Subject: 12 kV switchgear for our town substations

Hello,

We are rebuilding substations that feed small industrial estates, and need 200 identical lineups a year of metal-clad withdrawable switchgear, 12 kV, 50 Hz. Each has two 630 A feeders, two 1,250 A circuits, and one position for voltage measurement and surge protection.

The rooms are dry and indoors. A lineup may take 4.5 m of wall, 1.7 m of depth and 2.6 m of height. Nothing may weigh over 1 t in one lift. It bolts to two floor channels 1,050 mm apart. Power cables come up through the floor, two single cores of up to 38 mm to a phase, and jointers must reach their ends from the front. Our spares fix the breaker contacts: 49 mm diameter, poles 210 mm apart, rows 275 mm apart, 200 mm travel. Each lineup gets 220 V DC and 220 V AC, 6 A each.

To IEC 62271-200: 25 kA for 4 s with a 63 kA peak, 20 kA for 2 s to earth, 42 kV for a minute, 75 kV impulse, IP4X. Breakers must last 10,000 operations and be ready to close again within 10 s.

Our operators work alone. With a breaker out, no live contact may be within reach. It must be impossible to move a closed breaker, to earth a circuit whose breaker is in service, or to open a cable compartment that isn't earthed. If an arc burns inside, its gas must not reach the operator. No handle may need more than 250 N, and moving a breaker between test and service should take under half a minute.

We can pay 60,000 euros a lineup. We know you as sheet-metal cabinet builders: your punching machine takes nothing wider than 1,250 mm, and our volume won't pay for press dies for large sheets.

Regards,
Network procurement

---

## What the brief turns into

Five panels in 4.5 m allow 900 mm each. The 210 mm pole pitch sets the lower limit. With 60 mm wide bars and 120 mm of air for 75 kV, a panel needs 2 × (210 + 30 + 120) = 720 mm inside. I take 800 mm, which leaves room beside the poles for rails, shutter levers and a wire duct.

The load cases are 1,250 A continuously, 25 kA for 4 s, a 63 kA peak, and an arc in any compartment. Feeders carry only 630 A but get the same copper and contacts. One set of parts suits the price better than the copper it would save.

## Main choices

| Question | Taken | Weighed | Why it loses |
|---|---|---|---|
| Where the breaker stands | On a deck at 785 mm | On the floor | Its 643 mm high body would hide the cable ends from the front |
| Busbars | Two high up, one behind and below | Three in a column | 3 × 80 + 4 × 120 = 720 mm; the compartment has 674 mm |
| Closing force | Spring charged by a motor | Direct electric drive | 9.3 kN at 0.5 m/s is 4.7 kW; the supply gives 1.3 kW |
| Moving the truck | Screw and crank | Hand lever | At 900 N and 250 N of hand force, 200 mm of travel needs a 720 mm hand stroke |
| Frame | Galvanised sheet, riveted | Welded and painted | 1,000 boxes a year, 2.2 m high, to weld, straighten and paint |

Each breaker panel has four earthed compartments: truck, busbars, cables and instruments. The last panel has two truck bays, for voltage transformers above and arresters below.

## Copper for 1,250 A and 63 kA

Busbars are 80 × 10 mm (1.6 A/mm²) and branches 60 × 10 mm (2.1 A/mm²). A fault puts 42 A/mm² through a branch for 4 s, which heats it by about 45 K.

The nearest busbars lie 230 mm apart. At 63 kA they push with at most 2×10⁻⁷ × 63,000² / 0.23 = 3.5 kN/m. The branches, 10 mm thick that way, yield to it, so the bars span the 800 mm from one wall bushing to the next. That bends them to at most 3.5 × 800² / 8 / 1,333 = 210 MPa. Half-hard copper yields at about 200, and IEC 60865 lets a flat bar reach 1.5 times that. The bushings leave the bars 2.5 mm of play, so they must be tested for the blow.

Busbars come in panel lengths, joggled to lap, so panels travel and lift singly. One epoxy block carries the three fixed contacts of a row, and the resin shrouds of the truck enter its spouts.

## Closing on a 6 A supply

The contacts open by 11 mm. The lifting bar swings 12° on a 70 mm arm, a stroke of 14.6 mm, so 3.6 mm is left to press the contact springs to 2,460 N a pole. Closing takes 22 J for these springs and 18 J for the opening spring. The closing spring pulls 890 to 1,990 N over 70 mm and stores 100 J; the rest covers friction and motion.

An 80 W gear motor recharges it. The cam shaft has 190° to go at 24°/s: 7.9 s.

When closed, (3 × 2,460 + 1,960) N on the 70 mm arm leaves about 3,000 N on the trip pawl, 215 mm from the shaft. The pawl's foot is an arc about its own pivot, so this force doesn't turn it and a small solenoid can.

## Racking, shutters and locks

The screw is Tr20 with two starts and 10 mm lead: 20 turns for 200 mm. At 50% efficiency, 900 N takes 2.9 N·m, or about 20 N on a 150 mm crank. It turns through the closed door.

Ramps on the truck swing two levers, which move the shutters 140 mm. That clears the 130 mm mouths of the spouts.

The locks are plain steel pieces:
- A closed breaker's toe stands in a slot of the deck and bars racking.
- Between test and service, a rib of the deck lifts a bar that blocks the closing pawl.
- A truck out of the test position stops a horn on the earthing shaft.
- A sliding bar holds the cable door until the switch is earthed, and holds the switch earthed while the door is open.

## Letting an arc out upwards

Three flaps, in the last panel two, close the roof behind the instruments. Steel screws hold the front edge of each, one nylon M4 the rear. The screw breaks at about 8.8 mm² × 70 MPa = 615 N, which the flap over the truck reaches at about 7 kPa. It folds up and the gas leaves to the rear.

## Materials and processes for 200 lineups

| Pieces | Material | Process and what it asks |
|---|---|---|
| Floors, decks, walls, instrument boxes | Galvanised steel, 2.5 mm | Punched with shared small tools, folded. M6 threads are drawn into collars and get 4 turns, so no inserts |
| Sides | The same | 1,415 mm deep, too wide for the punch: laser cut |
| Doors, end and back covers | Steel DC01, 2 and 2.5 mm | Punched, folded, powder coated. The doors' corners are welded shut and ground before coating. End covers are split to fit the punch |
| Live bars | Copper ETP | Pierced, bent, tinned, coated between laps |
| Sleeves on the earthing shaft | Copper ETP | Turned, silver brazed together with the blades |
| Contact blocks, bushings, poles | Epoxy | Cast in moulds, with tapered hollows |
| Truck chassis, levers | Steel S235 | Laser cut, bent, zinc plated |
| Main, cam and operating shafts | Steel C45 | Turned, zinc plated |
| Cam, pawls, drive bar | 42CrMo4 | Nitrided for wear |
| Racking nut | Bronze CuSn12 | Threaded, runs on steel |
| Door fasteners | Zinc | Die cast: 40 a lineup, 8,000 a year |

Bought: interrupters, current and voltage transformers, arresters, tulip contacts, relays, meters, motors, solenoids, hinges, rollers and bushes.

## Putting it together

1. Stand the left side; add floor and deck with their rails.
2. Fit the earthing shaft with its blades and copper sleeves, contact blocks and branches to the contact wall, and slide it in.
3. Add instrument box, busbar partition with current transformers, cable bars and right side; rivet.
4. Fit the operating shaft of the earthing switch, shutters and levers.
5. Couple the panels one by one, each with its lengths of busbar and earth bar.
6. Load the trucks, hang the doors, then close back, roof and ends.

## Check against the brief

| Target | Verdict |
|---|---|
| 4.5 × 1.7 × 2.6 m | Met: 4,043 × 1,500 × 2,300 mm over screw heads, relay buttons and cover lips |
| 1 t a lift | To be weighed: 3,500 kg estimated for five panels, 700 kg each with trucks; panels lift without them |
| Floor channels, cables, contact grid | Met: bolts 1,050 mm apart, stepped seals that grip 38 mm, contacts to the given sizes |
| Cable ends from the front | To be tested: they lie 870 mm behind the front face |
| 6 A supplies | Met in steady running: four motors and four solenoids at once, with relays and lamps, take about 5.4 A DC; heaters and lamps 1.1 A AC. The motors draw more as they start; that must be measured, and if it passes 6 A they must start in turn. The earthing ports' magnets, still to be chosen, may take 0.6 × 220 / 4 = 33 W each |
| 25 kA, 63 kA, 42 kV, 75 kV | To be tested. In the earthing switch, 25 kA between phases would put 51 A/mm² through the steel shaft alone, and steel bears about 40 for 4 s. Copper needs 25,000 / 100 = 250 mm²; the sleeves that join the blades, 32 mm across on the 25 mm shaft, have 307 |
| 20 kA to earth for 2 s | To be tested. The standard's 200 A/mm² for 1 s means 141 for 2 s. The leads of the earthing switch and of the trucks are 150 mm² and have 133; 120 mm² would have 167. The copper sleeves on the blade shaft have 20,000 / 307 = 65 |
| IP4X | Missed beside the front posts. Their edges are rounded by 5 mm and the cross sheets end 0.5 mm short of them, so a groove that passes a 2 mm wire runs behind the doors' upper and lower edges; a bead of sealant must fill it. The rest to be tested with a 1 mm wire. Louvre mouths are 0.9 mm high. The doors' corner notches, about 4 mm wide as folded, are welded shut, and the doors reach down to the sheet behind them, so that between the posts at most 0.8 mm stays open below |
| 10,000 operations | To be tested |
| Ready again in 10 s | Met at 220 V: 7.9 s. At 85% of that, where the standard still wants it to charge, about 7.9 / 0.85 = 9.3 s, to be tested |
| Live contacts out of reach | Missed: no lock stops a hand from pushing the shutters open. Each needs a catch that only the truck releases |
| Interlocks | Drawn for truck and earthing switch, but their strength isn't shown: 250 N on the racking crank puts 250 × 0.15 × 2π × 0.5 / 0.01 = 12 kN on a closed breaker's toe. Toe and horn must be worked out for forced handles. Missed at the back, where covers need a tool but have no lock. They need key locks, freed only by the panel's closed earthing switch, for the last panel by all four. Those cut its busbars off but don't earth them, so a portable earth must go on before work there |
| Arc gas | Missed in the arrester bay, which is closed above and has no way out to the roof; elsewhere to be tested. That bay needs its own duct to a roof flap, whose section and way past the live droppers must be worked out |
| 250 N | Racking met. Earthing to be tested: about 90 N·m to open (21 from the spring, 6 × 290 N × 0.2 × 0.2 m = 70 from contact friction), 180 N on a 0.5 m lever, or (42 + 70) / 0.5 = 224 N with the spring doubled. Dry contacts, at 0.3 instead of 0.2, would take (42 + 105) / 0.5 = 294 N, so the lever that comes with the lineup is 0.7 m long: 147 / 0.7 = 210 N |
| Half a minute | Met: 20 turns, 20 s at a turn a second |
| 60,000 euros | Not costed. Common copper, a riveted unpainted frame and shared punch tools serve it |

Other weak spots:
- The earthing spring throws the blades with 8 J, and greased contacts may take about 7 J. It must pull twice as hard; the room for its thicker coil, between the deck's rivets and the crank, must be worked out. The mitre gears are case-hardened for it and must be tested with it: 147 N·m at 21.5 mm puts 6,800 N on teeth 10 mm wide, about 900 MPa at their roots.
- Only the live indicator warns of a cable that is fed from its far end. It must also lock the earthing port, by a magnet, unless the cable is dead; four magnets have 0.6 A of DC left.
- The arrester door, the other truck doors and the control plug have no interlock. Each door must stay locked while its truck is beyond the test position, and bar racking while open; that guards the plug too. A closed breaker must still trip by hand through the locked door.
- Narrow louvres leave most of the cooling to the walls, so temperature rise needs a test.
- The earth leads of the trucks on the decks run 0.9 m down to the floor without a tie, and a fault can whip them. The right side, which is laser cut, has no tie bridges; a clamp there must be worked out.
- Large sheets don't fit the tumbler, so their edges must be brushed by hand, a step the shop has yet to set up.

The model that follows doesn't yet have the shutters' catches, the locks, the hand trip, the arc duct, the stronger earthing spring, the earthing lever and racking crank, the clamps of the earth leads and the sealant beside the posts. They hold up its release.

design.py (build123d, millimetres) builds the pieces and their assembly, and ends with product, the parts list, where each made piece names the folder of its shop programs. Its other words: bodies: what moves as one, the first standing still; joins: how the copies of a body hold; joints: a tree, each at 0 in the pose drawn; stops: copies that meet at the end of a range; loops: pins that close a linkage; couples: gears, screws, belts and cables; followers: pushed along until they touch; springs: their two ends; order: each copy with the way it comes from, and how far; show: about six seconds of the product at work; yearly: how many are made in a year; spec: the ratings, loads, sizes and flows of such a product; drives: what moves each axis; tools: tool points with their payload; harnesses: wires and cables with their ends, holds and runs, cut to length. Part 1 of 6:

FILE: design.py
"""Metal-clad withdrawable switchgear, 12 kV, 1250 A, 25 kA: four breaker panels and one voltage transformer panel.

Sheets of a panel have their origin on the floor, in the middle of the frame's front face; so have the sheets of a truck.
As drawn the trucks stand in the test position, breakers open and charged, shutters shut, earthing switches open.
"""

from math import acos, asin, atan2, copysign, cos, degrees, dist, radians, sin, tan

from build123d import *


# Sheet
FRAME_T = 2.5
COVER_T = 2
TRUCK_T = 3
GLAND_T, DUCT_T, MESH_T, STRIP_T, PLATE_T = 3, 1.5, 1, 1, 3

# Fits: a shaft is so much over or under its hole; a seat that carries torque has a flat of that depth
PRESS, RUN, FLAT = 0.06, 0.05, 1.5
HOOK_PLAY, HOOK_WRAP = 2, 245  # a spring's hook: its hole is so much over the wire; the degrees it is bent through
BUSHES, BUSH_SHANK, BUSH_FLANGE = {20: (26, 32), 25: (32, 39), 30: (38, 46)}, 8, 3  # flanged sintered bushes by bore: outside, flange

# Forms punched into sheet
COLLAR, CABLE_HOLE = 1.5, 25
TIE_BRIDGE, RIB = (30, 6, 5), (12, 4)
DIMPLE = (16, 4, 10)  # across, deep, hole: ISO 273 coarse for the 8 shoulder of an end cover screw, whose head hides it
LOUVRE = (100, 14, 2.9)  # its mouth is 0.9 high, so that no 1 mm wire enters
PEG, KNOCKOUT = (10, 1.5), (32, 2)  # half-shears: across, high
LEGEND, DOOR_LEGEND = (50, 14, 1.2), (76, 20, 1.2)  # label holders, raised from the door

# Lineup. Units 0 to 4 are the panels from the left, each with its truck bay; unit 5 is the lower bay of the last panel.
FEEDERS, INCOMERS, METERING, LOWER_BAY = [0, 1], [2, 3], [4], [5]
BREAKERS = FEEDERS + INCOMERS
PANELS = BREAKERS + METERING
BAYS = PANELS + LOWER_BAY
FIRST, LAST = PANELS[:1], PANELS[-1:]

# Panel
WIDTH, DEPTH, HEIGHT = 800, 1415, 2300
HALF = WIDTH / 2
INNER = HALF - FRAME_T
WEB = INNER - 2 * FRAME_T  # cross sheets are flat up to here
POST_X, POST_LIP = 335, 30
FLANGE = 40
OPENING = HALF - FLANGE - 0.5  # between the flanges of the two sides
FLOOR_Z, DECK_Z, ROOF_Z = 37, 785, 1905
APRON_Z, DECK_FLANGE_Z = 700, 735
LV_FLOOR_Z, LV_TOP_Z, LV_DEPTH = 1590, 2210, 380
WALL_Y = 700  # contact wall
WALL_BACK = WALL_Y + FRAME_T
BUS_FLOOR_Z, BUS_WALL_Y = 1226, 1270
DROP = DECK_Z - FLOOR_Z  # from the upper truck bay to the lower one of the transformer panel
HOOD_NOSE, HOOD_CHIN, HOOD_BACK = (-65, HEIGHT), (-40, LV_TOP_Z), 350
HOOD_LEAN = degrees(atan2(HOOD_CHIN[0] - HOOD_NOSE[0], HEIGHT - LV_TOP_Z))
HOOD_SCREWS = [(-300, 363), (300, 363)]
TROLLEY_KEYS, BAFFLE = [(-250, 755), (250, 755)], (716, 734, 20)  # the baffle behind them: its foot
STATION_ENTRIES = [(-360, 235), (-360, 290), (-290, 1280)]  # knockouts in the floor, for the glands of two control cables and of the earth

# Rivets (y, z, way of the stagger): each head lies in a clearance hole of the next panel. Two a side and sheet
STAGGER = 12
RIVETS = {"floor": [(100, 16, "y"), (1300, 16, "y")], "deck": [(100, 758, "y"), (590, 758, "y")],
          "wall": [(679, 900, "z"), (679, 1660, "z")], "bus": [(800, 1206, "y"), (1292, 1780, "z")],
          "box": [(100, 1612, "y"), (357, 2050, "z")]}
COUPLING_SCREWS = [(70, 400), (70, 1900), (1345, 800)]
END_DEPTH, END_SEAM, END_TOP = 20, 665, 1910
END_SCREWS_FRONT = [(35, 60), (35, 950), (35, 1820), (35, 2150), (357, 2150), (642, 325), (642, 1050), (642, 1765)]
END_SCREWS_REAR = [(688, 325), (688, 1050), (688, 1765), (1370, 105), (1370, 980), (1370, 1835)]
EARTH_ENTRY_SCREW = (1280, 105)  # at the left end, where the station earth comes in
REAR_SPLIT = 1100
REAR_X, HOOK, HOOK_DROP, COVER_LIP = 378, (12, 24, 5.3), 14, 18  # back covers hang on lanced hooks (wide, long, high) and are lifted by a lip
REAR_HOOKS, REAR_SCREW_Z = {"lower": (120, 420, 720, 1020), "upper": (1200, 1410, 1620, 1830)}, 1515
FLAP_LIP, SHEAR_D, SHEAR_Z = (365, 26), 4, 15  # the lip of the rearmost flap: half its length, its height; the nylon screw in it
EYE_X, EYE_YS = 376, (490, 1170)
DOUBLER, DOUBLER_YS = (35, 12), (420, 1240)
FLAPS = {"breaker": (LV_DEPTH, WALL_BACK), "busbar": (WALL_BACK, BUS_WALL_Y), "cable": (BUS_WALL_Y, DEPTH), "rear": (WALL_BACK, DEPTH)}  # front, rear
FLAP_HINGE, FLAP_GAP, SHEAR_YS = 20, 0.5, {"breaker": 680, "busbar": 1250}

# Doors: bottom, top, heights of hinges and fasteners
DOOR_HALF, DOOR_Y = 390, -35
DOOR_LIPS = (26, 18)  # returns on the hinge side and on the lock side
DOORS = {"cable": (12, 715, (110, 358, 606)), "truck": (783, 1570, (880, 1172, 1464)), "instrument": (1580, 2205, (1700, 2105))}
HINGE_X, HINGE_Y, HINGE_NOTCH = -390, -43, (48, 26)
HINGE_SCREWS = {"frame": [(18, 0), (40, 0)], "door": [(20, -23), (20, 23)]}  # from the hinge's axis
HINGE_TABS, TAB, TAB_RISE = {"frame": 4, "door": 14}, (6.3, 0.8, 12), 10  # for earth wires
LOCK_X, CATCH_Z, CATCH_SCREWS = 360, 550, [(-13, 0), (13, 0)]
TONGUE, TONGUE_TOP, TONGUE_SLOPE = (8, 10, 76), 6, 30  # the catch's tongue: wide, high, long
WINDOW, WINDOW_ZS = (280, 115), (464, 1166)
GLASS = (310, 145, 6)
MIMIC_Z, MIMIC_W, MIMIC_PLATE = 1456, 10, ((-60, 60), (-170, 20))
CUBICLE_LAMP_Z = 618
RELAY_AT, CONTROLLER_AT = (-176, 2032), (-218, 1845)
KNOB_ANGLES = (60, 0, 0)
METER_Z, LINK_Z, LAMP_Z, SWITCH_Z = 2082, 1970, 1845, 1726
FEEDER_FACE = {"meters": (0, 104, 208), "links": (0, 70, 140, 210), "lamps": (-108, -38, 32, 102, 172), "switches": (0, 100, 200), "indicator": -222, "sensor": -100}
METERING_FACE = {"meters": (-112, 0, 112), "links": (), "lamps": (-105, -35, 35, 105), "switches": (), "indicator": -65, "sensor": 58}
LEGEND_DROP = {"relay": 103, "meter": 56, "link": 42, "lamp": 38, "controller": 38, "switch": 53, "indicator": 53, "sensor": 53}
CUTOUT = {"relay": (96, 166), "meter": (68, 68), "link": (14, 40), "indicator": (104, 68), "sensor": (34, 46), "switch": (36, 36),
          "controller": (92, 45), "cubicle lamp": (100, 50), "socket": (110, 44)}
DEEP = {"relay": 130, "meter": 50, "link": 25, "lamp": 50, "indicator": 70, "sensor": 30, "switch": 65, "controller": 90, "cubicle lamp": 30, "socket": 30}
RELAY_BLOCKS, METER_STUDS = 28, 18  # terminals, to each side of the middle
LV_RAIL_Z, LV_RAIL_SCREWS, SOCKET_AT, SOCKET_PROUD = 1800, (-250, 250), (200, 130), 25
RAIL_FACE, TERMINALS_X, BREAKER_X = LV_DEPTH - FRAME_T - 7.5, -70, 160
TERMINALS, TERMINAL_PITCH = 32, 10

# Ways of the control wires: the duct through the truck bay, and tie bridges by sheet and by the way the wires run
DUCT_X, DUCT_Y, DUCT_MOUTH, DUCT_WEB = -365, 170, (32, 80), -345
POST_TIES, BRAID_TIE, LAMP_TIES = (670, 420, 150), 1290, (-260, -130)
TRUNK_Z, RISER_X = 1905, -300  # behind the instrument door
LOOP_HOLE = (280, 1700)  # from panel to panel
WALL_HOLE = (DUCT_X, 825)
EARTH_TIES, LEAD_HOLE, LEAD_SLOT = {DUCT_X: (760, 1130), -DUCT_X: (470, 790, 1130)}, (-DUCT_X, 60), (0, 1250)  # the earth leads along each side of the floor
CONDUIT_X, CONDUIT_YS, CHEEK_HOLE = -60, {"housing": 180, "carrier": 95}, (195, 1180)
TIES = {"box back": {"x": [(x, z) for x in (-290, -115, 110) for z in (1700, 1900)]},
        "box floor": {"x": [(-250, 250), (50, 250)], "y": [(RISER_X, 70)]},
        "stiffener": {"x": [(x, TRUNK_Z) for x in (-140, 0, 140)], "z": [(RISER_X, TRUNK_Z - 80)]},
        "deck": {"y": [(DUCT_X, y) for y in (280, 440, 590)]},
        "floor": {"x": [(-280, 150), (-160, 300)], "y": [(x, y) for x, ys in EARTH_TIES.items() for y in ys]},
        "metering floor": {"y": [(-DUCT_X, y) for y in EARTH_TIES[-DUCT_X]]},
        "wall": {"x": [(-290, 900), (-105, 900), (105, 900)], "z": [(DUCT_X, 940), (DUCT_X, 1130)]},
        "partition": {"y": [(DUCT_X, y) for y in (800, 1000, 1200)]},
        "partition back": {"x": [(x, 1275) for x in (-280, -70, 140)]},
        "housing": {"x": [(-110, 1180), (10, 1180), (65, 1180)], "z": [(CONDUIT_X, z) for z in (1110, 1250, 1370)]},
        "carrier": {"x": [(-150, 930), (110, 930)], "z": [(CONDUIT_X, z) for z in (1000, 1190, 1370)]}}

# Primary circuit: 12 kV truck standard, poles 210 apart, rows 275 apart, travel 200, fixed contact 49
PHASES = (-210, 0, 210)
LOWER_ROW, UPPER_ROW = 1090, 1365
STROKE, ENGAGE = 200, 20
TULIP_Y, TULIP_LENGTH = 530, 80
CONTACT_D, CONTACT_LENGTH = 49, 72  # the 1250 A size in every panel
BOX_FLOOR_Y = TULIP_Y + TULIP_LENGTH + STROKE - ENGAGE + CONTACT_LENGTH
BOX_END, BOX_FLANGE, BOX_PLAY = 15, 12, 0.4  # the copper spigot stands so far proud of the epoxy, so that the bolt clamps copper on copper
BOX_SCREWS, SPOUT = [(x, z) for x in (-300, 300) for z in (-68, 68)], (145, 670)  # the spouts: across, mouth
SHROUD, SHROUD_END = (84, 96), TULIP_Y + 60  # in service, bare copper begins 120 inside a spout's mouth
BAR_Y = BOX_FLOOR_Y + BOX_END
BAR_T, BRANCH_W, MAIN_W, EARTH_W = 10, 60, 80, 40
BAR_EDGE, BAR_BEND = 2, 20  # radius of the edges, and of the bends on the centre line
MAINS = [(BAR_Y + BAR_T, 1740), (1117, 1740), (1117, 1480)]  # front face and middle of each main bar
BUS_WINDOW = (810, 1200, 1390, 1830)
BUSHING_SCREWS = [(792, 1372), (1218, 1848)]
BAR_LAP, MAIN_JOGGLE, EARTH_JOGGLE = 30, (710, 755), (45, 80)  # bars come in lengths of one panel, and reach so far past their bolts
CT_Y, CT_HEIGHT, CT_TERMINAL, CT_BOX, CT_FEET = 1110, 240, 58, 146, [(x, y) for x in (-55, 55) for y in (-138, 138)]
CT_Z = BUS_FLOOR_Z - CT_HEIGHT
SENSOR_Z, SENSOR_HEIGHT = 835, 140
KNIFE_Y, KNIFE, KNIFE_ZS, KNIFE_LEAD, KNIFE_HOLE = WALL_BACK + SENSOR_HEIGHT, (25, 30), (730, 860), (3, 15), 13  # fixed contact of the earthing switch
CABLE_BAR_Y, LUG_Z = KNIFE_Y + KNIFE[1], 650
GLAND_Y, GLAND_SCREWS, GLAND_PLATE = 945, (-315, 315), (660, 240)
CABLE_Y, CABLE_D, CONE_D, CLEAT_Z = 915, 38, 56, 130  # two single cores of up to 400 mm2 to a phase
CABLE_XS = [x + side * 33 for x in PHASES for side in (-1, 1)]
EARTH_BAR_Y, EARTH_HOLE = 1335, 13.5
HEATER_AT, HEATER_SIZE, HEATER_SCREWS = (0, 300), (180, 70), [(-80, 0), (80, 0)]
ARRESTER_Y, ARRESTER_HEIGHT = 1120, 260

EARTH_X, EARTH_Y, EARTH_Z = 365, 655, 750
EAR_X = 317
SHAFT_D, SEAT_D, TAIL_D, BLADE_SHAFT_D = 20, 18, 15, 25
MITRE_TOE, PORT_HEXAGON, PORT_TRAVEL, PORT_SCREWS = 18, (17, -17, -1), 35, [(0, -25), (0, 25)]
TOGGLE_R, TOGGLE_ANGLE, TOGGLE_X, TOGGLE_ANCHOR = 25, -43, -376, (458, DECK_FLANGE_Z + FRAME_T / 2)
TOGGLE_WEB, TOGGLE_DISC, TOGGLE_T, TOGGLE_THROW = -349, 50, 10, 9
HORN_Y, HORN_T, HORN_RADII, HORN_TIP = 456, 8, (122, 148), 30
BLADE_T, BLADE_W, BLADE_TIE, TIE_SHOULDER = 6, 32, 165, (10, 40)
LOCK_T, LOCK_Y, LOCK_DROP, LOCK_FLATS = 3, FRAME_T + 0.2, 14, (12, 2, 8)  # the shaft's two flats: across, from, to
LOCK_PLAY = 0.6  # to each side of the lock bar, as bar and post are both folded

SCREW_Z, SCREW_D, SCREW_LEAD, SCREW_JOURNAL, SCREW_COLLAR, CRANK_SQUARE, CLIP_T = 848, 20, 10, 22, 28, 14, 1.5
RAIL_X, WHEEL_D, WHEEL_YS, WHEEL_PLAY = 330, 50, (100, 420), (1, 1.5)  # play to each side, and upward; the tulips float by 3
WHEEL_Z = DECK_Z + TRUCK_T + WHEEL_D / 2
RAIL_TOP = WHEEL_Z + WHEEL_D / 2 + WHEEL_PLAY[1] + TRUCK_T
RAIL_END = WHEEL_YS[1] + STROKE + WHEEL_D / 2 + 1  # the stop nut is met first
CHASSIS_X, CHASSIS_FRONT, CHASSIS_BACK, CHASSIS_FLOOR, CHASSIS_TOP = 290, 60, 450, DECK_Z + 10, 880
BODY_X = CHASSIS_X - TRUCK_T - 0.3  # the sheets that stand in the chassis
BEAM_FRONT, BEAM_BACK, LATCH_Z, LATCH_X, LATCH_TAIL, LATCH_TRAVEL = 8, 48, 815, 200, 130, 20
NUT_FRONT = BEAM_BACK + CLIP_T + 0.1 - CHASSIS_FRONT  # it stops on the clip in the test position
NUT_HALF, NUT_NECK, NUT_BACK, NUT_MOUTH, NUT_GROOVE = 20, 15, 20, 5, TRUCK_T + 0.3
NUT_ZS = (-21, CHASSIS_TOP - TRUCK_T - SCREW_Z)
SCREW_START, SCREW_THREAD = 56, (67, CHASSIS_FRONT + STROKE + NUT_BACK)
SCREW_CHAMFER = 2.5  # at both ends of the thread, down to the bore of the nut, so that its two starts end bluntly
STOP_THREAD, STOP_RELIEF = (12, 1.75, 13), (9.5, 3)  # the tail for the stop nut: M12, pitch, length; its relief
NUT_START = SCREW_START - CHASSIS_FRONT - 1.75 * SCREW_LEAD
BEAM_Y, BEAM_Z, BEAM_HALF, BEAM_TUBE = (BEAM_FRONT + BEAM_BACK) / 2, LATCH_Z + 20, 315, (BEAM_BACK - BEAM_FRONT, 70, 5)
LATCH_T, LATCH_SLOT, LATCH_GRIP, SPRING_TONGUE = 6, 6.4, 110, 48
LATCH_SPRING = 2 * (LATCH_X - LATCH_TAIL)
LATCH_HOOK, BEAM_LIFT = (50, 62, CHASSIS_FRONT + TRUCK_T + 1 - BEAM_Y), 30  # the stem of the hook and the face of its barb; the lift that frees the beam from the rails
KEEPER_DROP, KEEPER_Z, KEEPER_X, KEEPER_FINGER, KEEPER_KNEE = 9, LATCH_Z + LATCH_T / 2 + 0.5, LATCH_X - 1, 14, 56
SHUTTER_Y, SHUTTER_HALF, ROD_X, ROD_Y = 663, 75, 300, 681
ROD_D, ROD_SPIGOT, SHUTTER_GUIDES = 12, (8, 8), {LOWER_ROW: (930, 1280), UPPER_ROW: (1240, 1590)}
LEVER_PIVOT, LEVER_LENGTH, LEVER_ROLLER, LEVER_HALF, LEVER_SWING, LEVER_T = (365, 965), 280, 70, 15, 14.5, 4
LEVER_TAIL, TAIL_ANGLE, LEVER_STOP, RAIL_LUG = 65, 157, 45, (312, RAIL_TOP + 4)  # the spring hangs between the tail and the lug
LEVER_X = RAIL_X - TRUCK_T - 0.1 - LEVER_T
ROLLER_D, RAMP_ANGLE = 16, 30
POSITIONS = {name: (WHEEL_YS[1] + travel, WHEEL_Z + 12) for name, travel in (("RACKOUT", 0), ("RACKIN", STROKE))}  # switches that sense the left rear wheel
POSITION_HEAD = (17, 22)
RAIL_PEGS = [(275, 60), (275, 600)]
BRUSH_Y, BRUSH_BOSS, BRUSH_SCREWS, BRUSH_LEAD = 350, (24, 27), [(-45, 0), (45, 0)], 17  # the truck's earthing contact: its boss, and how far under the deck its lead leaves
BRUSH_TIES = {"deck": [(220, BRUSH_Y)], "floor": [(0, 750), (0, 1090)]}
FEELER_AT, FEELER, FEELER_LIFT, FEELER_RIB = (-166, 79), (6, 12), 6, (12, 7)  # the closing lock, which feels a rib of the deck

# Breaker
HOUSING_BACK, HOUSING_TOP, SHELF_Z, SHELF_BACK, SHELF_LIP = 220, 1438, 930, 455, 40
POLE_Y, POLE_FOOT, POLE_SCREWS = 390, 26, [(-56, 44), (56, -44)]
ARM_D, ARM_FLAT, ARM_TAIL, ARM_END, SLEEVE_D = 50, 17, 32, TULIP_Y - POLE_Y, 72
TULIP_STUD, TULIP_HOLE, TULIP_KEY, FINGERS, FINGER_GAP = (30, 1.5), (23, 28), 14, 12, 1.5
SURGE_Y, BARRIER = 310, (260, 268, 195, 440, 1120)  # arresters on their truck; the barriers beside them: two faces, front, rear, top
SURGE_END = TULIP_Y - SURGE_Y
BOTTLE_D, BOTTLE_Z, STEM_D, STEM_Z, GAP, GAP_Z = 90, LOWER_ROW + ARM_FLAT, 25, 1045, 11, 1230
CHEEK_X, CHEEK_T = 153, 8
MAIN_SHAFT, LIFT_ARM, ROCK = (320, 857), 70, 12
LIFT_D, DRIVE_D, DRIVE_JOURNAL, DRIVE_BAR = 36, 25, 16, (140, 920)
JOURNALS, ROCKER_BORES, CAM_BORE, GEAR_BORE = (25, 30), (26, 28), 28, 22  # both shafts go in from the right, small end first
ROCKER_T, PAWL_T, CAM_T = 10, 10, 16
CAM_SHAFT, CAM_X, CAM_THROW = (140, 960), 20, 50
CAM_RISE, CAM_DWELL, CAM_DROP, CAM_CLOSED = (2, 104), 38, 165, 145  # degrees; the trip pawl falls in during the dwell, and the spent spring leaves the cam at 170, past its drop
MODULE, GEAR_TEETH, PINION_TEETH, GEAR_X, GEAR_T, PINION_T = 2, 68, 17, -178, 34, 20  # the gear is the flywheel too
MOTOR_AT = (CAM_SHAFT[0], CAM_SHAFT[1] + MODULE * (GEAR_TEETH + PINION_TEETH) / 2)
MOTOR_LENGTH, MOTOR_SCREWS, HAND_DRIVE = 160, [(0, 42), (0, -42)], 33
CRANK_R, CRANK_ANGLE, CLOSER_X = 35, -100, -245  # ten degrees past dead centre
ANCHOR, ANCHOR_D, PAWL_PIVOT = (140, 1390), 22, (105, 1030)
CHEEK_TOP = ANCHOR[1] + 30
CRANK_PIN_D, STOP_PIN_D = 20, 10
NECK_D, NECK_XS = 14, (CLOSER_X - 5, CLOSER_X + 5)  # the hooks of the closing spring lie in these necks
PAWLS = {"trip": (CHEEK_X - PAWL_T - 0.1, 1130), "closing": (-CHEEK_X - CHEEK_T - PAWL_T - 0.1, 1130)}  # left face; height of button and solenoid
SOLENOID_D, PLUNGER_OFFSET, FORKS = 50, 16, {"trip": 10, "closing": 0}  # each fork lies so far behind its pivot: as drawn, the trip plunger is in and the other out
PAWL_FREE, PAWL_HOLD = -8, 5.5  # swing of the closing pawl and of the trip pawl
LATCH_ROLLER_D, LATCH_STUD, OVERTRAVEL = 22, 10, 1.5  # the cam takes the roller so far past the trip pawl; the shafts give 1 of that under load
RELEASES = [(x - PLUNGER_OFFSET, z) for x, z in PAWLS.values()]
AUX_AT, CHARGED_AT = (-125, 1010), (CAM_X + CAM_T / 2, 1065)
AUX_SCREWS, CHARGED_SCREWS, COUNTER_SCREWS = [(0, -56), (0, 56)], [(0, -4), (0, 16)], [(0, -10), (0, 10)]
WIPE_SPRING, OPENER_X, OPENER_PEG = 50, 80, (33, 1.5)
WIPE_SEAT, WIPE_HOLE, WIPE_SHOULDER = (40, 14), 21, (16, 90)  # a contact spring's seat: across, over the axis of the lifting bar
FASCIA_SCREW = (92, 1100)
DAMPER_AT, DAMPER_D, COUNTER_AT = (135, 250), 20, (110, 1150)
VT_Y, VT_BOX, VT_FEET, FUSE_LENGTH = 280, 150, [(x, y) for x in (-50, 50) for y in (-141, 141)], 195

# Springs: outside, wire, active coils, free length
SPRINGS = {"Closing spring": (60, 9, 32, 390),
           "Opening spring": (48, 7, 3.5, 66.5),  # presses 525 N open, 1960 N closed
           "Toggle spring": (28, 5.5, 26, 183),  # pulls 1250 N at either stop, and throws the blades with 8 J
           "Shutter spring": (30, 4, 15, 106),  # pulls 210 N shut, 500 N open: 48 N at the lever's tip, where weight and friction take 31 to 38
           "Latch spring": (22, 1.8, 18, 170),  # presses 22 N latched, 36 N drawn
           "Contact spring": (38, 7, 3.5, 58)}  # presses 1620 N open, 2460 N closed
WIRE = {name: sizes[1] for name, sizes in SPRINGS.items()}
CLOSER_TENSION = 450  # N, wound into the closing spring


def swung(centre, radius, angle):
    """The point at that radius and angle from a centre."""
    return centre[0] + radius * cos(radians(angle)), centre[1] + radius * sin(radians(angle))


def rocked(point, angle):
    """Where a point of the rocker lies when the main shaft has turned."""
    return swung(MAIN_SHAFT, dist(point, MAIN_SHAFT), degrees(atan2(point[1] - MAIN_SHAFT[1], point[0] - MAIN_SHAFT[0])) + angle)


LIFT_BAR = swung(MAIN_SHAFT, LIFT_ARM, -ROCK / 2)
WIPE_EDGE = swung(LIFT_BAR, LIFT_D / 2, 180 - ROCK / 2 - degrees(asin(2 * WIPE_SEAT[1] / LIFT_D)))  # the seats are level at half stroke
PULL_ROD_Z = round(WIPE_EDGE[1] + WIPE_SPRING, 1)
CRANK_PIN = swung(CAM_SHAFT, CRANK_R, CRANK_ANGLE)
TOGGLE_PIN = swung((EARTH_Y, EARTH_Z), TOGGLE_R, TOGGLE_ANGLE)
ROCKER_FACE = CHEEK_X - BUSH_FLANGE - 0.2
PAWL_FOOT, TOE_Y, ROCKER_X = 900, 190, ROCKER_FACE - ROCKER_T / 2
LATCH_FACE = ROCKER_FACE - 10  # the latch rocker stands in from its cheek, to leave room for its roller
TOE_X, LATCH_ROLLER = LATCH_FACE - ROCKER_T / 2, rocked((PAWL_PIVOT[0], PAWL_FOOT - LATCH_ROLLER_D / 2), -ROCK)
CAM_LOW, CAM_HIGH = (dist(CAM_SHAFT, rocked(DRIVE_BAR, angle)) - DRIVE_D / 2 + RUN for angle in (0, ROCK))
ROCKER_BACK = [(320, 885), rocked((150, PAWL_FOOT), -ROCK)]
FLAG = [rocked((y, PAWL_FOOT - drop), -ROCK) for y, drop in ((120, 3), (66, 3), (66, 15), (120, 15))]
CUT = Mode.SUBTRACT
X, Y, Z, NOT_X, NOT_Y, NOT_Z = [1, 0, 0], [0, 1, 0], [0, 0, 1], [-1, 0, 0], [0, -1, 0], [0, 0, -1]


# Features. Sketches across X have the coordinates (y, z), across Y (x, z), across Z (x, y).

def outline(points):
    """A polygon; a third number rounds that corner."""
    turn = sum(a[0] * b[1] - b[0] * a[1] for a, b in zip(points, [*points[1:], points[0]]))
    with BuildSketch(mode=Mode.PRIVATE) as sketch:
        Polygon(*[p[:2] for p in (points if turn > 0 else points[::-1])], align=None)
        for radius in sorted({p[2] for p in points if len(p) > 2}):
            corners = [p[:2] for p in points if p[2:] == (radius,)]
            fillet([v for v in sketch.vertices() if any(dist((v.X, v.Y), c) < 0.001 for c in corners)], radius)
    return sketch.sketch


def push(sketch, axis, start, end, mode=Mode.ADD):
    """Extrudes a sketch along an axis, from start to end."""
    low, high = sorted((start, end))
    plane = {"X": Plane.YZ.offset(low), "Y": Plane.XZ.offset(-high), "Z": Plane.XY.offset(low)}[axis]
    extrude(plane * sketch, high - low, dir=plane.z_dir, mode=mode)


def prism(axis, start, end, points, mode=Mode.ADD):
    push(outline(points), axis, start, end, mode)


def fold(axis, start, end, path, t):
    """Folded sheet: the path is one of its faces, the metal lies to the left, the inside radius is one thickness."""
    ways = [((b[0] - a[0]) / dist(a, b), (b[1] - a[1]) / dist(a, b)) for a, b in zip(path, path[1:])]
    near, far = [], []
    for point, a, b in zip(path, [ways[0], *ways], [*ways, ways[-1]]):
        turn, mitre = a[0] * b[1] - a[1] * b[0], t / (1 + a[0] * b[0] + a[1] * b[1])
        radii = [(), ()] if a is b else [(2 * t,), (t,)] if turn > 0 else [(t,), (2 * t,)]
        near.append((*point, *radii[0]))
        far.append((point[0] - (a[1] + b[1]) * mitre, point[1] + (a[0] + b[0]) * mitre, *radii[1]))
    prism(axis, start, end, near + far[::-1])


def fold_both(axis, start, end, path, t):
    """The same fold on the right and on the left."""
    fold(axis, start, end, path, t)
    fold(axis, start, end, [(-x, v) for x, v in path[::-1]], t)


def rounds(axis, start, end, d, points=((0, 0),), mode=Mode.ADD):
    with BuildSketch(mode=Mode.PRIVATE) as sketch:
        with Locations(*points):
            Circle(d / 2)
    push(sketch.sketch, axis, start, end, mode)


def holes(axis, start, end, d, points=((0, 0),)):
    rounds(axis, start, end, d, points, CUT)


def pads(axis, start, end, size, points=((0, 0),), radius=0, mode=Mode.ADD):
    with BuildSketch(mode=Mode.PRIVATE) as sketch:
        with Locations(*points):
            RectangleRounded(*size, radius) if radius else Rectangle(*size)
    push(sketch.sketch, axis, start, end, mode)


def collars(axis, face, way, d, points, t=FRAME_T):
    """Collars drawn out of that face of the sheet: they lengthen a thread, or round the edge for a cable."""
    rounds(axis, face, face + way * COLLAR, d + t, points)
    holes(axis, face - way * t, face + way * COLLAR, d, points)


def spot(axis, along, point):
    return [*point[:"XYZ".index(axis)], along, *point["XYZ".index(axis):]]


def formed(shape, axis, face, way, t, points, along=X, hollow=None):
    """Forms that rise from that face of the sheet; the hollow behind each is the same shape, one thickness lower."""
    for level, solid, mode in ((face, shape, Mode.ADD), (face - way * t, hollow or shape, CUT)):
        add([Plane(spot(axis, level, point), x_dir=along, z_dir=spot(axis, way, (0, 0))) * solid for point in points], mode=mode)


def emboss(length, width, height, radius):
    with BuildPart(mode=Mode.PRIVATE) as form:
        with BuildSketch():
            foot = length + 2 * height, width + 2 * height
            Circle(foot[0] / 2) if length == width else RectangleRounded(*foot, radius + height)
        extrude(amount=height, taper=45)
    return form.part


def rib(length):
    return emboss(length, *RIB, 2)


def half_shears(face, form, points):
    """Pegs or knockouts, pushed up from that face of a level sheet."""
    d, high = form
    rounds("Z", face, face + high, d, points)
    holes("Z", face - FRAME_T, face - FRAME_T + high, d, points)


def own_screws(axis, face, way, d, length, points):
    """The screws that come with a bought unit are drawn in one with it, simplified. Their heads stand that way from the face."""
    rounds(axis, face - way * length, face, d, points)
    rounds(axis, face, face + way * 0.6 * d, 1.7 * d, points)
    for u, v in points:
        prism(axis, face + way * 0.2 * d, face + way * 0.6 * d, [(u + a, v + b) for a, b in hexagon(0.6 * d)], CUT)


def bridge(side, t):
    """The outside (1) or the underside (-1) of a tie bridge."""
    length, width, height = TIE_BRIDGE
    half = (length + side * t * tan(radians(22.5))) / 2
    with BuildPart(mode=Mode.PRIVATE) as form:
        prism("Y", -width / 2, width / 2, [(-half, 0), (half, 0), (half - height, height), (height - half, height)])
    return form.part


def tie_bridges(sheet, axis, face, way, t=FRAME_T):
    for run, points in TIES[sheet].items():
        formed(bridge(1, t), axis, face, way, t, points, {"x": X, "y": Y, "z": Z}[run], bridge(-1, t))


def windows(axis, start, end, size, points=((0, 0),), radius=0):
    pads(axis, start, end, size, points, radius, CUT)


def block(xs, ys, zs, mode=Mode.ADD):
    prism("Z", *zs, [(xs[0], ys[0]), (xs[1], ys[0]), (xs[1], ys[1]), (xs[0], ys[1])], mode)


def turned(axis, profile, mode=Mode.ADD):
    """Revolves a profile of (radius, place along the axis)."""
    plane, about = {"X": (Plane.YX, Axis.X), "Y": (Plane.XY, Axis.Y), "Z": (Plane.XZ, Axis.Z)}[axis]
    revolve(plane * outline(profile), about, mode=mode)


def sheds(core, rim, first, pitch, count):
    """Profile points of an insulator's ribs."""
    return [(r, first + pitch * (k + f)) for k in range(count) for r, f in ((core, 0), (rim, 0.2), (rim, 0.4), (core, 0.6))]


def hexagon(flats):
    return [swung((0, 0), flats / 2 / cos(radians(30)), 60 * k) for k in range(6)]


def stepped(start, *seats):
    """Profile points of a shaft from its end, by each diameter and the place where it stops; each new largest diameter begins with a lead-in."""
    points, last = [], 0
    for d, stop in seats:
        points += [(d / 2 - 0.3, start)] * (d > last + 1.5) + [(d / 2, start + copysign(d > last, stop - start))]
        points, start, last = [*points, (d / 2, stop)], stop, max(d, last)
    return points


def shaft(axis, skin):
    turned(axis, [(0, skin[0][1]), *skin, (0, skin[-1][1])])


def flat(axis, start, end, d, depth=FLAT):
    """A flat on top of a seat."""
    windows(axis, start, end, (d, 2 * depth), [(0, d / 2)])


def flatted_bore(axis, start, end, d):
    with BuildSketch(mode=Mode.PRIVATE) as sketch:
        Circle(d / 2)
        with Locations((0, d / 2)):
            Rectangle(d, 2 * FLAT, mode=CUT)
    push(sketch.sketch, axis, start, end, CUT)


def spur_teeth(teeth, phase):
    """Involute teeth, 20 degrees, with 0.1 of backlash on each wheel."""
    pitch = MODULE * teeth / 2
    base, root, tip = pitch * cos(radians(20)), pitch - 1.25 * MODULE, pitch + MODULE

    def involute(r):
        return degrees(tan(angle := acos(min(base / r, 1))) - angle)

    radii = [root, *[r for r in (pitch - MODULE / 2, pitch, pitch + MODULE / 2) if teeth < 30 or r == pitch], tip]
    flank = [(r, 90 / teeth - degrees(0.05 / pitch) + involute(pitch) - involute(r)) for r in radii]
    tooth = [(r, -a) for r, a in flank] + flank[::-1]
    return [swung((0, 0), r, phase + 360 * k / teeth + a) for k in range(teeth) for r, a in tooth]


def rivet_points(sheets, side):
    """Rivets of those sheets in the right (1) or left (-1) side."""
    return [(y + side * STAGGER * (way == "y"), z + side * STAGGER * (way == "z")) for sheet in sheets for y, z, way in RIVETS[sheet]]


def rivet_holes(sheet):
    for side in (-1, 1):
        holes("X", side * WEB, side * HALF, 6.2, rivet_points([sheet], side))
        holes("X", side * WEB, side * HALF, 12.5, rivet_points([sheet], -side))


def end_screws(side):
    return END_SCREWS_FRONT + END_SCREWS_REAR + [EARTH_ENTRY_SCREW] * (side < 0)


# Frame

def side_sheet(side):
    """A side with its front post, drawn as the right one; the holes are those of the side asked for."""
    with BuildPart() as part:
        top = ROOF_Z - 2 * FRAME_T
        prism("X", INNER, HALF, [(10, 0), (DEPTH - 10, 0), (DEPTH - 10, top), (LV_DEPTH, top), (LV_DEPTH, LV_TOP_Z), (10, LV_TOP_Z)])
        fold("Z", 0, LV_TOP_Z, [(POST_X, POST_LIP - 5), (POST_X, 0), (HALF, 0), (HALF, 20)], FRAME_T)
        fold("Z", 0, top, [(HALF, DEPTH - 20), (HALF, DEPTH), (HALF - FLANGE, DEPTH)], FRAME_T)
        fold("Y", LV_DEPTH + 6, DEPTH - 6, [(HALF, top - 20), (HALF, ROOF_Z), (HALF - FLANGE, ROOF_Z)], FRAME_T)
        holes("X", INNER, HALF, 6.2, rivet_points(RIVETS, side))
        holes("X", INNER, HALF, 12.5, rivet_points(RIVETS, -side))
        holes("X", INNER, HALF, 6, end_screws(side))
        holes("X", INNER, HALF, 6 if side > 0 else 7, COUPLING_SCREWS + BUSHING_SCREWS)
        block((INNER, HALF), BUS_WINDOW[:2], BUS_WINDOW[2:], CUT)
        windows("X", INNER, HALF, (EARTH_W + 4, 2 * BAR_T + 4), [(EARTH_BAR_Y, FLOOR_Z + BAR_T)], 2)
        holes("X", INNER, HALF, 50, [LOOP_HOLE])
        holes("Z", top, ROOF_Z, 13, [(EYE_X, y) for y in EYE_YS])
        holes("Z", top, ROOF_Z, 6, [(EYE_X, FLAPS[flap][0] + FLAP_HINGE) for flap in ("breaker", "busbar", "cable")])
        holes("Y", DEPTH - FRAME_T, DEPTH, 6, [(REAR_X, REAR_SCREW_Z)])
        windows("Y", DEPTH - FRAME_T, DEPTH, (HOOK[0] + 1, HOOK[1]), [(REAR_X, z + HOOK_DROP - 10) for hooks in REAR_HOOKS.values() for z in hooks])
        heights = [z for door in DOORS.values() for z in door[2]]
        if side > 0:
            fold("Z", 565, 690, [(POST_X + 13, POST_LIP), (POST_X, POST_LIP), (POST_X, 15)], FRAME_T)  # guides the lock bar
            windows("Y", 0, FRAME_T, (10, 21), [(LOCK_X, z) for z in heights], 2)
            holes("Y", 0, FRAME_T, SHAFT_D + 0.3, [(EARTH_X, EARTH_Z)])
            holes("Y", 0, FRAME_T, 6, [(EARTH_X + u, EARTH_Z + v) for u, v in PORT_SCREWS])
            windows("Y", 0, FRAME_T, (2 * TONGUE[0], 32), [(LOCK_X, CATCH_Z - 28)], 1)
        else:
            holes("Y", 0, FRAME_T, 6, [(-HINGE_X - u, z + v) for z in heights for u, v in HINGE_SCREWS["frame"]])
            holes("Y", 0, FRAME_T, 9, [(-HINGE_X - HINGE_TABS["frame"], z) for z in heights])
            windows("X", POST_X, POST_X + FRAME_T, (3, 8), [(POST_LIP - 12, z) for z in (*POST_TIES, BRAID_TIE)])  # for cable ties
            mirror(about=Plane.YZ, mode=Mode.REPLACE)
    return part.part


def make_left_side():
    return side_sheet(-1)


def make_right_side():
    return side_sheet(1)


DOUBLER_AT = (INNER - FRAME_T - DOUBLER[0] / 2, ROOF_Z - FRAME_T - DOUBLER[1] / 2)
DOUBLER_HOLES = [(12, y) for y in EYE_YS] + [(8, FLAPS["busbar"][0] + FLAP_HINGE)]  # M12 for the eyes; room for a flap screw


def make_eye_doubler():
    """Welded under the roof flange of a side, it takes the lifting eyes and spreads their pull along the sheet."""
    with BuildPart() as part:
        pads("Y", *DOUBLER_YS, DOUBLER, [DOUBLER_AT])
        for d, y in DOUBLER_HOLES:
            holes("Z", ROOF_Z - 20, ROOF_Z, d, [(EYE_X, y)])
    return part.part


def clear_posts(zs):
    """Notches that pass the front posts."""
    for side in (-1, 1):
        block((side * (POST_X - 0.5), side * HALF), (-1, POST_LIP + 4), zs, CUT)


def duct_mouth(under):
    windows("Z", under, under + FRAME_T, [side + 0.5 for side in DUCT_MOUTH], [(DUCT_X, DUCT_Y)])


def rod_holes(top, rod):
    holes("Z", top - FRAME_T, top, rod, [(-ROD_X, ROD_Y), (ROD_X, ROD_Y)])


def truck_floor(top, ties, along):
    """Pegs that locate the rails, and the seat of the truck's earthing contact, with a pair of slots to each tie of its lead."""
    half_shears(top, PEG, [(side * x, y) for side in (-1, 1) for x, y in RAIL_PEGS])
    holes("Z", top - FRAME_T, top, BRUSH_BOSS[0] + 2, [(0, BRUSH_Y)])
    collars("Z", top - FRAME_T, -1, 8, [(u, BRUSH_Y + v) for u, v in BRUSH_SCREWS])
    windows("Z", top - FRAME_T, top, (10, 3) if along == X else (3, 10), [(x + s * along[1], y + s * along[0]) for x, y in ties for s in (-6, 6)])


def floor(cables):
    with BuildPart() as part:
        under = FLOOR_Z - FRAME_T
        fold("X", -WEB, WEB, [(DEPTH - 5, 0), (DEPTH - 5, FLOOR_Z), (0, FLOOR_Z), (0, 0)], FRAME_T)
        fold_both("Y", POST_LIP + 4, DEPTH - 12, [(INNER, 0), (INNER, FLOOR_Z), (WEB - 10, FLOOR_Z)], FRAME_T)
        clear_posts((0, FLOOR_Z))
        rivet_holes("floor")
        holes("Z", under, FLOOR_Z, EARTH_HOLE, [(0, EARTH_BAR_Y)])
        half_shears(FLOOR_Z, KNOCKOUT, STATION_ENTRIES)
        holes("Z", 0, FLOOR_Z, 14, [(x, y) for x in (-362, 362) for y in (180, 1230)])  # foundation bolts
        formed(rib(600), "Z", FLOOR_Z, 1, FRAME_T, [(0, y) for y in ((480, 680, 1180) if cables else (820, 1000, 1180))])
        if cables:
            windows("Z", 0, FLOOR_Z, (GLAND_PLATE[0] - 70, GLAND_PLATE[1] - 40), [(0, GLAND_Y)], 6)
            collars("Z", under, -1, 6, [(HEATER_AT[0] + u, HEATER_AT[1] + v) for u, v in HEATER_SCREWS])
            collars("Z", under, -1, 8, [(x, ARRESTER_Y) for x in PHASES] + [(x, GLAND_Y) for x in GLAND_SCREWS])
            tie_bridges("floor", "Z", FLOOR_Z, 1)
        else:
            rod_holes(FLOOR_Z, ROD_SPIGOT[0] + 0.3)
            truck_floor(FLOOR_Z, BRUSH_TIES["floor"], Y)
            windows("Z", under, FLOOR_Z, (26, 90), [LEAD_SLOT])
            tie_bridges("metering floor", "Z", FLOOR_Z, 1)
    return part.part


def make_floor():
    return floor(True)


def make_metering_floor():
    return floor(False)


def deck(earthing):
    with BuildPart() as part:
        fold("X", -WEB, WEB, [(WALL_Y, DECK_Z), (0, DECK_Z), (0, APRON_Z), (20, APRON_Z)], FRAME_T)
        fold_both("Y", POST_LIP + 4, WALL_Y - 80, [(INNER, DECK_FLANGE_Z + 5), (INNER, DECK_Z), (WEB - 10, DECK_Z)], FRAME_T)
        clear_posts((APRON_Z, DECK_Z))
        rivet_holes("deck")
        rod_holes(DECK_Z, ROD_SPIGOT[0] + 0.3 if earthing else ROD_D + 0.5)
        duct_mouth(DECK_Z - FRAME_T)
        truck_floor(DECK_Z, BRUSH_TIES["deck"], X)
        holes("Y", 0, FRAME_T, 18, TROLLEY_KEYS)  # the service trolley locks in here
        windows("Y", 0, FRAME_T, (44, 6), TROLLEY_KEYS)
        if earthing:
            fold("Y", TOGGLE_ANCHOR[0] - 100, TOGGLE_ANCHOR[0] + 12, [(-INNER, DECK_Z - 20), (-INNER, DECK_FLANGE_Z), (TOGGLE_X + 10, DECK_FLANGE_Z)], FRAME_T)
            holes("Z", DECK_FLANGE_Z, DECK_FLANGE_Z + FRAME_T, WIRE["Toggle spring"] + HOOK_PLAY, [(TOGGLE_X, TOGGLE_ANCHOR[0])])
            windows("Z", DECK_Z - FRAME_T, DECK_Z, (14, 28), [(TOE_X, TOE_Y + 8 + travel) for travel in (0, STROKE)])
            windows("Z", DECK_Z - FRAME_T, DECK_Z, (36, HORN_T + 3), [(EARTH_X - 131, HORN_Y + HORN_T / 2)])
            formed(emboss(STROKE - 2 - 2 * FEELER_RIB[1], *FEELER_RIB, 2), "Z", DECK_Z, 1, FRAME_T, [(FEELER_AT[0], FEELER_AT[1] + STROKE / 2)], Y)
            tie_bridges("deck", "Z", DECK_Z, 1)
    return part.part


def make_deck():
    return deck(True)


def make_metering_deck():
    return deck(False)


def make_apron_baffle():
    """Spot welded behind the deck's apron, from post to post, it closes the trolley's keyholes."""
    foot, floor_z, deep = BAFFLE
    with BuildPart() as part:
        fold("X", 0.5 - POST_X, POST_X - 0.5, [(deep, DECK_Z - FRAME_T - 0.3), (deep, floor_z), (FRAME_T, floor_z), (FRAME_T, foot)], DUCT_T)
    return part.part


def contact_wall(rows, earthing):
    with BuildPart() as part:
        bottom = EARTH_Z - 35 if earthing else FLOOR_Z
        fold("X", -WEB, WEB, [(WALL_BACK, bottom), (WALL_BACK, ROOF_Z), (WALL_Y - FLANGE, ROOF_Z)], FRAME_T)
        notch = ROOF_Z - FRAME_T - DOUBLER[1] - 1
        fold_both("Z", DECK_Z + 5 if earthing else bottom, notch, [(INNER, WALL_Y - FLANGE), (INNER, WALL_BACK), (WEB - 10, WALL_BACK)], FRAME_T)
        for side in (-1, 1):
            block((side * OPENING, side * HALF), (WALL_Y - FLANGE, WALL_BACK), (notch, ROOF_Z), CUT)
        rivet_holes("wall")
        holes("X", -HALF, HALF, 8, END_SCREWS_REAR[:3])
        holes("Y", WALL_Y, WALL_BACK, SPOUT[0] + 3, [(x, z) for x in PHASES for z in rows])
        windows("Y", WALL_Y, WALL_BACK, (PHASES[2] - PHASES[0], 3), [(0, z + 40) for z in rows])  # no closed steel ring round one phase
        collars("Y", WALL_Y, -1, 8, [(x, row + z) for x, z in BOX_SCREWS for row in rows])
        rod_holes(ROOF_Z, ROD_D + 0.3)
        collars("Z", ROOF_Z - FRAME_T, -1, SHEAR_D, [(0, SHEAR_YS["breaker"])])
        if earthing:
            block((-EAR_X - FRAME_T, EAR_X + FRAME_T), (WALL_Y, WALL_BACK), (bottom, DECK_Z - 3), CUT)
            fold_both("Z", bottom, DECK_Z - 9, [(EAR_X + 20, WALL_BACK), (EAR_X - FRAME_T, WALL_BACK), (EAR_X - FRAME_T, EARTH_Y - 28)], FRAME_T)
            holes("X", -EAR_X, EAR_X, BUSHES[SHAFT_D][0], [(EARTH_Y, EARTH_Z)])
            windows("X", -EAR_X, EAR_X, (SHAFT_D + 0.5, 40), [(EARTH_Y, EARTH_Z - 20)])
            holes("Y", WALL_Y, WALL_BACK, TAIL_D + 0.3, [(EARTH_X, EARTH_Z)])
            holes("Y", WALL_Y, WALL_BACK, 12, [(x, SENSOR_Z) for x in PHASES])
            collars("Y", WALL_Y, -1, CABLE_HOLE, [WALL_HOLE])
            tie_bridges("wall", "Y", WALL_BACK, 1)
        else:
            collars("Y", WALL_Y, -1, CABLE_HOLE, [LEAD_HOLE])
    return part.part


def make_contact_wall():
    return contact_wall((LOWER_ROW, UPPER_ROW), True)


def make_metering_wall():
    return contact_wall((LOWER_ROW, LOWER_ROW - DROP), False)


def make_busbar_partition():
    with BuildPart() as part:
        back, top = BUS_WALL_Y + FRAME_T, BUS_FLOOR_Z + FRAME_T
        fold("X", -WEB, WEB, [(WALL_BACK, BUS_FLOOR_Z), (back, BUS_FLOOR_Z), (back, ROOF_Z), (BUS_WALL_Y - FLANGE, ROOF_Z)], FRAME_T)
        fold_both("Y", WALL_BACK + 5, BUS_WALL_Y - 5, [(INNER, BUS_FLOOR_Z - FLANGE), (INNER, top), (WEB - 10, top)], FRAME_T)
        fold_both("Z", top + 5, ROOF_Z - 8, [(WEB - 10, BUS_WALL_Y), (INNER, BUS_WALL_Y), (INNER, back + FLANGE)], FRAME_T)
        for side in (-1, 1):
            block((side * OPENING, side * HALF), (BUS_WALL_Y - FLANGE, back), (ROOF_Z - 8, ROOF_Z), CUT)
        rivet_holes("bus")
        collars("Z", top, 1, 8, [(x + u, CT_Y + v) for x in PHASES for u, v in CT_FEET])
        collars("Z", ROOF_Z - FRAME_T, -1, SHEAR_D, [(0, SHEAR_YS["busbar"])])
        tie_bridges("partition", "Z", BUS_FLOOR_Z, -1)
        tie_bridges("partition back", "Y", back, 1)
        formed(rib(440), "Z", BUS_FLOOR_Z, -1, FRAME_T, [(x, (WALL_BACK + BUS_WALL_Y) // 2) for x in (-315, -105, 105, 315)], Y)  # they carry the transformers
        formed(rib(600), "Y", back, 1, FRAME_T, [(0, 1450), (0, 1680)])
    return part.part


def make_instrument_box():
    with BuildPart() as part:
        fold("X", -WEB, WEB, [(FRAME_T, LV_FLOOR_Z - 35), (FRAME_T, LV_FLOOR_Z), (LV_DEPTH, LV_FLOOR_Z), (LV_DEPTH, LV_TOP_Z), (0, LV_TOP_Z), (0, LV_TOP_Z - 30)], FRAME_T)
        fold_both("Y", POST_LIP + 4, LV_DEPTH - 7, [(WEB - 10, LV_FLOOR_Z), (INNER, LV_FLOOR_Z), (INNER, LV_FLOOR_Z + FLANGE)], FRAME_T)
        fold_both("Z", LV_FLOOR_Z + FLANGE + 2, LV_TOP_Z - 7, [(INNER, LV_DEPTH - FLANGE), (INNER, LV_DEPTH), (WEB - 10, LV_DEPTH)], FRAME_T)
        clear_posts((LV_FLOOR_Z - 35, LV_TOP_Z))
        rivet_holes("box")
        holes("X", -HALF, HALF, 8, [END_SCREWS_FRONT[4]])
        collars("Y", LV_DEPTH, 1, 5, [(x, LV_RAIL_Z) for x in LV_RAIL_SCREWS])
        collars("Z", LV_TOP_Z - FRAME_T, -1, 6, HOOD_SCREWS)
        duct_mouth(LV_FLOOR_Z)
        tie_bridges("box back", "Y", LV_DEPTH - FRAME_T, -1)
        tie_bridges("box floor", "Z", LV_FLOOR_Z + FRAME_T, 1)
        windows("Z", LV_FLOOR_Z, LV_FLOOR_Z + FRAME_T, CUTOUT["socket"], [SOCKET_AT])
    return part.part


def make_wire_duct():
    """Screens the control wires from the truck bay. The tabs on its legs stand in the deck and in the floor of the instrument box."""
    with BuildPart() as part:
        wide, long = DUCT_MOUTH
        front, rear = DUCT_Y - long / 2, DUCT_Y + long / 2
        fold("Z", DECK_Z, LV_FLOOR_Z, [(0.5 - INNER, front), (DUCT_WEB, front), (DUCT_WEB, rear), (0.5 - INNER, rear)], DUCT_T)
        for ys in ((front, front + DUCT_T), (rear - DUCT_T, rear)):
            pads("Y", *ys, (wide, LV_FLOOR_Z - DECK_Z + 16), [(DUCT_X, (DECK_Z + LV_FLOOR_Z) / 2)], 3)
        holes("Y", rear - DUCT_T, rear, CABLE_HOLE, [(DUCT_X - 5, WALL_HOLE[1])])
    return part.part


def make_gland_plate():
    """Aluminium, so that no steel closes round one phase; the cables lie against its upstand and are cleated to it."""
    with BuildPart() as part:
        (half, deep), back = (side / 2 for side in GLAND_PLATE), CABLE_Y - CABLE_D / 2 - GLAND_Y
        fold("X", -half, half, [(back - GLAND_T, CLEAT_Z + 25), (back - GLAND_T, CLEAT_Z - 25), (-deep, 37), (-deep, 0), (deep, 0)], GLAND_T)
        holes("Z", 0, GLAND_T, CONE_D, [(x, CABLE_Y - GLAND_Y) for x in CABLE_XS])
        holes("Z", 0, GLAND_T, 9, [(x, 0) for x in GLAND_SCREWS])
        holes("Y", back - GLAND_T, back, 11, [(x + u, CLEAT_Z) for x in PHASES for u in (-70, 0, 70)])
    return part.part


def seal_cone(inset):
    """A closed, stepped cone; on site it is cut off at the step that grips the cable."""
    steps = [(CONE_D / 2 + 2.5 - 4 * k - inset, 15 * k + 3 - inset) for k in range(4)]
    return [p for r, z in steps for p in ((r, max(z, 0) if z > 3 else 0), (r - 1, z + 15))]


def make_cable_seal():
    with BuildPart() as cone:
        turned("Z", [(0, 0), *seal_cone(0), (0, 63)])
    with BuildPart() as hollow:
        turned("Z", [(0, 0), *seal_cone(2.5), (0, 60.5)])
    with BuildPart() as part:
        pads("Z", 0, 3, (2 * CABLE_XS[-1] + 84, 84), radius=20)
        with Locations(*[(x, 0) for x in CABLE_XS]):
            add(cone.part)
            add(hollow.part, mode=CUT)
    return part.part

# Covers. Too large to tumble, they and the floors have their cut edges brushed round 0.3 by hand; these are drawn square

def end_cover(front, side):
    """A shallow pan, drawn on the right end with its rim on x = 0."""
    with BuildPart() as part:
        face, edge = END_DEPTH - COVER_T, 2 * COVER_T + 0.5
        y0, y1 = (0, END_SEAM - 0.5) if front else (END_SEAM + 0.5, DEPTH)
        high = LV_TOP_Z + 5 if front else END_TOP
        step = [(LV_DEPTH - edge, END_TOP - edge), (LV_DEPTH - edge, high - edge)] if front else []
        prism("X", face, END_DEPTH, [(y0 + edge, edge), (y1 - edge, edge), (y1 - edge, END_TOP - edge), *step, (y0 + edge, high - edge)])
        fold("Z", edge, high - edge, [(0, y0), (END_DEPTH, y0), (END_DEPTH, y0 + 20)], COVER_T)
        fold("Z", edge, END_TOP - edge, [(END_DEPTH, y1 - 20), (END_DEPTH, y1), (0, y1)], COVER_T)
        fold("Y", y0 + edge, y1 - edge, [(0, 0), (END_DEPTH, 0), (END_DEPTH, 20)], COVER_T)
        fold("Y", y0 + edge, (LV_DEPTH if front else y1) - edge, [(END_DEPTH, high - 20), (END_DEPTH, high), (0, high)], COVER_T)
        if front:
            fold("Y", LV_DEPTH, y1 - edge, [(END_DEPTH, END_TOP - 20), (END_DEPTH, END_TOP), (0, END_TOP)], COVER_T)
            fold("Z", END_TOP + END_DEPTH + 6, high - edge, [(END_DEPTH, LV_DEPTH - 20), (END_DEPTH, LV_DEPTH), (0, LV_DEPTH)], COVER_T)
            block((0, END_DEPTH), (LV_DEPTH - 6, LV_DEPTH), (END_TOP - 6, END_TOP + END_DEPTH + 6), CUT)  # relief
        screws, (d, deep, hole) = [(y, z) for y, z in end_screws(side) if y0 < y < y1], DIMPLE
        formed(emboss(d, d, deep, d / 2), "X", face, -1, COVER_T, screws, Y)
        holes("X", 0, END_DEPTH, hole, screws)
        if side < 0:
            mirror(about=Plane.YZ, mode=Mode.REPLACE)
    return part.part


def make_left_front_cover():
    return end_cover(True, -1)


def make_left_rear_cover():
    return end_cover(False, -1)


def make_right_front_cover():
    return end_cover(True, 1)


def make_right_rear_cover():
    return end_cover(False, 1)
